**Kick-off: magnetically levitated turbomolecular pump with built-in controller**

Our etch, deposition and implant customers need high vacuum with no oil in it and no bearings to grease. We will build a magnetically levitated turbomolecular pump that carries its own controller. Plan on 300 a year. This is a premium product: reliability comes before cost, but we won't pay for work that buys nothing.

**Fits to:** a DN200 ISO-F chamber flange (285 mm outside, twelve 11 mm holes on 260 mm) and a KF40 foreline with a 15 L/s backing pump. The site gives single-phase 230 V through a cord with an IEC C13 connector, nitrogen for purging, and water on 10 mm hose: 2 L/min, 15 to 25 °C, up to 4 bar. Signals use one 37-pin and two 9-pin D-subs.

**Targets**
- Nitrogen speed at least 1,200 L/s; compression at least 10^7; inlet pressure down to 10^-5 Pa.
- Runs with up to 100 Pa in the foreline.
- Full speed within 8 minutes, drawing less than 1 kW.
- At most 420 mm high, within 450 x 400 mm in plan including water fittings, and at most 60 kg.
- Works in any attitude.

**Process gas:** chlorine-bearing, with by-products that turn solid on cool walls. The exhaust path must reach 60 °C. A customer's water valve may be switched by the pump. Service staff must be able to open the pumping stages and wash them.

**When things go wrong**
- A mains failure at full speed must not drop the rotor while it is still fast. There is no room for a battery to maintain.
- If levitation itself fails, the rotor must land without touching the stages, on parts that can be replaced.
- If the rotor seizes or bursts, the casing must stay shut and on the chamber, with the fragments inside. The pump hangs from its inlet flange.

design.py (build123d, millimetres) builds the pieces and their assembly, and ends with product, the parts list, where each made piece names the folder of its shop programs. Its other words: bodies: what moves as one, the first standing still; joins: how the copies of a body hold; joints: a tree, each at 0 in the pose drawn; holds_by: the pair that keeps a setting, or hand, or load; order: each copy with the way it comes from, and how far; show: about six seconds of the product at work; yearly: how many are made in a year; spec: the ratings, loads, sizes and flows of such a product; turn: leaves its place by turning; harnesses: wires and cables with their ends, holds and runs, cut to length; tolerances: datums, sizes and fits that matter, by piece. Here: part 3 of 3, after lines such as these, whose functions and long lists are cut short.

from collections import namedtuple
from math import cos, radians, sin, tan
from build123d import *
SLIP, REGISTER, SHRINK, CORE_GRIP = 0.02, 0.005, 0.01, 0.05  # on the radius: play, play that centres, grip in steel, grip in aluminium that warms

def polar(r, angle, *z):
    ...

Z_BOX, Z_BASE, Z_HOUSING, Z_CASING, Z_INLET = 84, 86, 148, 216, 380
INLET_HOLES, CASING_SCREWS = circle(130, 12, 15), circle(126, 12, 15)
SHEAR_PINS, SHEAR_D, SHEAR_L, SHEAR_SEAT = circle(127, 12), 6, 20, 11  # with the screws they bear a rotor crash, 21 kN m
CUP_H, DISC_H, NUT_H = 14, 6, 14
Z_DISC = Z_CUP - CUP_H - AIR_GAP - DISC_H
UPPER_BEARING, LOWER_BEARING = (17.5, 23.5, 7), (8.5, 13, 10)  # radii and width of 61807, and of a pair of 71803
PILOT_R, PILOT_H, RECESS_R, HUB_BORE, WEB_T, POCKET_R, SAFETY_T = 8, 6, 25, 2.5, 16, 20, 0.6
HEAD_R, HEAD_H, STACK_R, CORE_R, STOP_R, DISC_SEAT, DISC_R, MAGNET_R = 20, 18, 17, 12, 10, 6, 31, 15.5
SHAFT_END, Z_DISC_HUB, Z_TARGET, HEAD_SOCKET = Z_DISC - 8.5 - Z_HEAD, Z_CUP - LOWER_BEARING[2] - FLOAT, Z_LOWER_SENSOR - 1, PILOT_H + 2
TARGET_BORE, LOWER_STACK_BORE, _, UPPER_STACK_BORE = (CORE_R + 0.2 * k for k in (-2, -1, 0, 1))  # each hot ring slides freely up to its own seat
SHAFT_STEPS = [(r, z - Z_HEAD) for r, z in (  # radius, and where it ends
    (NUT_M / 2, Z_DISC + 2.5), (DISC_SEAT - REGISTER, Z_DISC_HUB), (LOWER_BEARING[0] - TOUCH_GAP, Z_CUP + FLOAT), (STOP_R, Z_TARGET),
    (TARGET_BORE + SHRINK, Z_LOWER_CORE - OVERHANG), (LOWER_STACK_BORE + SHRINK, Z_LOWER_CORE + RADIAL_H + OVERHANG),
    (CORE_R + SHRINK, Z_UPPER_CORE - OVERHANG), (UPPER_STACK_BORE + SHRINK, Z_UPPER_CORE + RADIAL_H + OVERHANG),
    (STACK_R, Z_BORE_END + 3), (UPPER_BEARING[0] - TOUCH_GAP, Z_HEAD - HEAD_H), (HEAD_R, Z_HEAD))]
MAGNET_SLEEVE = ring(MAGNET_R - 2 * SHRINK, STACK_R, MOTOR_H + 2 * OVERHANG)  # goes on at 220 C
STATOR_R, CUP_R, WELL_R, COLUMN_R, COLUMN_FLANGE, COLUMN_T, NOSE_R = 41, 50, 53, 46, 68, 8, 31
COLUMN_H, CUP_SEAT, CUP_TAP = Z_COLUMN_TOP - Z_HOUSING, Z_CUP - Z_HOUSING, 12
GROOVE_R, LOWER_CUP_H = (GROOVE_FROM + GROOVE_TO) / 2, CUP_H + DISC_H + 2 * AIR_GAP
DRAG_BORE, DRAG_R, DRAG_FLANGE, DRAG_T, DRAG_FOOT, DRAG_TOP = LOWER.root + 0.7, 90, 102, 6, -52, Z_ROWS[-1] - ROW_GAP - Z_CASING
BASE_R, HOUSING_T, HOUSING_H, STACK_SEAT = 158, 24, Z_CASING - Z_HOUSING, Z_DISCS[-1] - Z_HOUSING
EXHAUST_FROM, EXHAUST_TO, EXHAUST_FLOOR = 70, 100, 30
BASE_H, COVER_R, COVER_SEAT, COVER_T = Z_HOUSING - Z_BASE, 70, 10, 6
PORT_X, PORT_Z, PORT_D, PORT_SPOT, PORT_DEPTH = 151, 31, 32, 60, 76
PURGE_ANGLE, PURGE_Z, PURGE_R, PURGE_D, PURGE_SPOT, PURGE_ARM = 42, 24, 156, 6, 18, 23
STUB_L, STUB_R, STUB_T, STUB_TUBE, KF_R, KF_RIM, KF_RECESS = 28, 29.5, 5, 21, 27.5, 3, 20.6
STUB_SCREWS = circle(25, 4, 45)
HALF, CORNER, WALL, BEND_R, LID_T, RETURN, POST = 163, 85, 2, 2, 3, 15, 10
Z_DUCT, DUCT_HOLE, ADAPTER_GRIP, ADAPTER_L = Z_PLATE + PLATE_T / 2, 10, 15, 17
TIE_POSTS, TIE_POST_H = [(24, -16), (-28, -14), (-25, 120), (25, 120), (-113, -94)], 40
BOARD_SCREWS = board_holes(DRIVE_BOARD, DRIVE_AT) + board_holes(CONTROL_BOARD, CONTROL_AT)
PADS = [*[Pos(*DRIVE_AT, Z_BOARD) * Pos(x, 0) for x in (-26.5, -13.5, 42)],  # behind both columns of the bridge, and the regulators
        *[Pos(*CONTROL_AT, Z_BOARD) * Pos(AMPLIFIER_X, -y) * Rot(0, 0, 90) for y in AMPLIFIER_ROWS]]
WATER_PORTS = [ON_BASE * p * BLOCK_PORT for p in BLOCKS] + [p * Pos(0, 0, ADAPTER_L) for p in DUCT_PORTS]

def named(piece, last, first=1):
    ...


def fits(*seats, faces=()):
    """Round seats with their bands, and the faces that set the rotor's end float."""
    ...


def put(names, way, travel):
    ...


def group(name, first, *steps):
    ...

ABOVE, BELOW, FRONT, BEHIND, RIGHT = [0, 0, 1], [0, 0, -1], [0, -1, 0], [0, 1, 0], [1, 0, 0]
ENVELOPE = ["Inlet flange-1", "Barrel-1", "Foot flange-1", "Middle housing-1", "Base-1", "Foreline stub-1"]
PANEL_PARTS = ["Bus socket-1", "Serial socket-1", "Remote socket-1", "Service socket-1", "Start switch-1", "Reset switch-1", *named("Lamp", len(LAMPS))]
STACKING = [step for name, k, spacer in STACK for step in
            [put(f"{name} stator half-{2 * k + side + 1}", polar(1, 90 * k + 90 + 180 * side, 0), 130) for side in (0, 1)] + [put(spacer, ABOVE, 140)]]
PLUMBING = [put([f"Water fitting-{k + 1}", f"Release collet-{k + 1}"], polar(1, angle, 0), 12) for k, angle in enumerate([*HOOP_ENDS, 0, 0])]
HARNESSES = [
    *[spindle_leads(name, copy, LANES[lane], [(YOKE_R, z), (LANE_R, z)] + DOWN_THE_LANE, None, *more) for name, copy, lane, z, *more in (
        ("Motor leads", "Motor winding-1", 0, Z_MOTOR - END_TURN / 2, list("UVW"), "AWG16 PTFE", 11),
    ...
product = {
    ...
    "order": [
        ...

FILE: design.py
        group("lower cup", "Lower cup-1", put("Thrust coil-2", ABOVE, 20), put("Axial sensor-1", BELOW, 5), put(named("Sensor screw", 2), BELOW, 12)),
        group("spindle", "Column-1",
              *[put(name, BELOW, 160) for name in ("Radial sensor-1", "Short sleeve-1", "@upper magnet", "Long sleeve-1", "@motor", "Long sleeve-2",
                                                   "@lower magnet", "Short sleeve-2", "Radial sensor-2")],
              put("Upper touchdown bearing-1", ABOVE, 10), put("Upper retainer-1", ABOVE, 5), put(named("Retainer screw", 4), ABOVE, 12)),
        group("panel board", "Panel board-1", put(PANEL_PARTS + ["Bus insert-1", "Serial insert-1", "Remote insert-1", "Start button-1", "Reset button-1"], FRONT, 10)),
        group("cold plate", "Cooling plate-1", put("Plate tube-1", ABOVE, 20)),
        # The controller is wired and tested as a unit; with its floor off, four screws and six leads part it from the pump
        group("controller", "Front wall-1", put("Rear wall-1", BEHIND, 10), put(named("Post", 8), ABOVE, 85), put("Earth stud-1", [-1, 0, 0], 15),
              put(["Mains switch-1", "Rocker-1"], FRONT, 35),
              put("Mains inlet-1", FRONT, 35), put("Cord clip-1", FRONT, 5), put(named("Inlet screw", 2), FRONT, 15), put(named("Inlet nut", 2), BEHIND, 35),
              put("@panel board", BEHIND, 30), put(named("Jack post", 6), FRONT, 12), put("Service nut-1", FRONT, 10), put("Dust cap-1", FRONT, 10),
              {"put": ["@cold plate"], "turn": {"at": [HALF - 1, 0, Z_DUCT], "axis": BEHIND, "angle": 6}, "path": [[-24, 0, 2.5], [0, 0, 30]]},
              put("Lid-1", ABOVE, 10), put(named("Hanger screw", 4) + named("Lid screw", 8), ABOVE, 15), put(named("Tube adapter", 2), RIGHT, 20), *PLUMBING[2:],
              put(["Power supply-1", *named("Terminal strip", 2), "Brake resistor-1", *named("Thermal pad", len(PADS)), *named("Standoff", len(BOARD_SCREWS))], BELOW, 65),
              put(named("Plate screw", 6) + named("Tie post", len(TIE_POSTS)), BELOW, 70),
              put(["Drive board-1", "Control board-1"], BELOW, 60), put(named("Board screw", len(BOARD_SCREWS)), BELOW, 65),
              *[{"put": [name], "path": [[11, 0, 0], [0, 0, -60]]} for name in named("Earth nut", 2)], put("Earth screw-1", BELOW, 70)),
        {"put": ["Base-1"]}, put("@water loop", BELOW, 25), *PLUMBING[:2],
        put("Stub O-ring-1", RIGHT, 15), put("Foreline stub-1", RIGHT, 15),
        *[{"put": [f"Stub screw-{k + 1}"], "path": [[12.5, 0, 0], [0, y, -x]]} for k, (x, y) in enumerate(STUB_SCREWS)],
        put("Purge fitting-1", polar(1, PURGE_ANGLE, 0), 15), put(["Heater-1", "Base thermistor-1"], BELOW, 55),
        put("@spindle", ABOVE, 45), put(named("Column screw", 6), ABOVE, 170),
        put("Housing O-ring-1", ABOVE, 200), put("Middle housing-1", ABOVE, 200), put(named("Lock washer", 24, 13), ABOVE, 80), put(named("Housing screw", 12), ABOVE, 110),
        put(named("Shear pin", len(SHEAR_PINS)), ABOVE, 25), put("Drag stator-1", ABOVE, 180), put(named("Drag screw", 6), ABOVE, 140),
        put("@balanced rotor", ABOVE, 190), put("@upper cup", BELOW, 75), put("Thrust disc-1", BELOW, 60), put("Target nut-1", BELOW, 50),
        put("@lower cup", BELOW, 55), put(named("Cup screw", 4), BELOW, 80),
        put("Cover O-ring-1", BELOW, 20), put("Bottom cover-1", BELOW, 25), put(named("Cover screw", 6), BELOW, 30),
        put("Feedthrough O-ring-1", BELOW, 15), put("Feedthrough-1", BELOW, 15), put(named("Feedthrough screw", 4), BELOW, 20),
        *STACKING,
        put("Casing O-ring-1", ABOVE, 160), put("Stack O-ring-1", ABOVE, 10), put("@casing", ABOVE, 160),
        *[{"put": [f"{name}-{k + 1}"], "path": [[0, 0, 30], [x, y, 0]]} for name in ("Lock washer", "Casing screw") for k, (x, y) in enumerate(CASING_SCREWS)],
        put(named("Insulating washer", 4), BELOW, 10), put("@controller", BELOW, 30), put(named("Pump screw", 4), BELOW, 100),
        put("Floor-1", BELOW, 10), put(named("Floor screw", 8), BELOW, 15),
    ],
    "harnesses": HARNESSES,
    "tolerances": {
        "Column": fits((STATOR_R, COLUMN_H / 2, "JS7"), (UPPER_BEARING[1], COLUMN_H - 3, "H7"), (CUP_R, 0, "H6"), (WELL_R - 0.05, -2.5, "h8")),
        "Base": fits((WELL_R, BASE_H - 2.5, "H8"), (EXHAUST_TO, BASE_H - 2, "H8")),
        "Middle housing": fits((EXHAUST_TO - 0.04, -2, "h8"), (DRAG_R, HOUSING_H / 2, "H8")),
        "Drag stator": fits((DRAG_R - 0.04, DRAG_FOOT / 2, "h8")),
        "Upper cup": fits((LOWER_BEARING[1], CUP_H - 3, "H7"), (CUP_R - REGISTER, CUP_H / 2, "h6"), faces=[(31, 0), (31, CUP_H), (12.5, CUP_H - LOWER_BEARING[2])]),
        "Lower cup": fits(faces=[(16, CUP_H), (DISC_R + 2, LOWER_CUP_H)]),
        "Shaft": fits(*[(r, z - 2, "js5") for r, z in SHAFT_STEPS[1:-1] if r != STOP_R], (PILOT_R, -3, "JS6"),
                      faces=[(DISC_SEAT + 1, SHAFT_STEPS[1][1]), (STOP_R - 1, SHAFT_STEPS[2][1])]),
        "Thrust disc": fits((DISC_SEAT, DISC_H / 2, "H6"), faces=[(20, 0), (20, DISC_H), (8, Z_DISC_HUB - Z_DISC)]),
        "Rotor": fits((PILOT_R + SHRINK, -2, "js6")),
        **{name: fits((r, 5, "JS6")) for name, r in (("Upper shaft stack", UPPER_STACK_BORE), ("Lower shaft stack", LOWER_STACK_BORE), ("Shaft collar", CORE_R),
                                                     ("Target collar", TARGET_BORE), ("Magnet sleeve", MAGNET_SLEEVE[0][0]))},
    },
    "spec": {
        "mates": [["Inlet flange-1", "ISO-F200 flange", [0, 0, Z_INLET], ABOVE], ["Foreline stub-1", "KF40 flange", [PORT_X + STUB_L, 0, Z_BASE + PORT_Z], RIGHT]],
        "vacuum": [*ENVELOPE, "Bottom cover-1"],
        "wetted": [*ENVELOPE, "Rotor-1", "Skirt-1", "Drag stator-1", "Column-1", *[step["put"][0] for step in STACKING]],  # spindle and cover stand in purge gas
        "meets": ["air", "N2", "Ar", "Cl2"],
        "mbar": 2e-8, "bake_c": 100, "rpm": 33000, "volts": 230, "watts": 750, "grams": 51000, "size": [None, None, Z_INLET], "hot": {"Heater-1": 120},
        "flows": [{"of": "gas", "bar": 0, "in": [70, 0, Z_INLET - 6], "out": [PORT_X + STUB_L - 4, 0, Z_BASE + PORT_Z]},
                  *[{"of": "water", "bar": 4, "bore": 5, "in": (a * Pos(0, 0, 24)).position, "out": (b * Pos(0, 0, 24)).position}
                    for a, b in (WATER_PORTS[:2], WATER_PORTS[2:])]],
    },
    "show": [{"move": {"mains": -18}, "seconds": 0.6}, {"light": True, "seconds": 0.6}, {"move": {"start": 0.3}, "seconds": 0.3}, {"move": {"start": 0}, "seconds": 0.3},
             {"move": {"rotor": 1440}, "seconds": 4.5, "steady": True}],
}
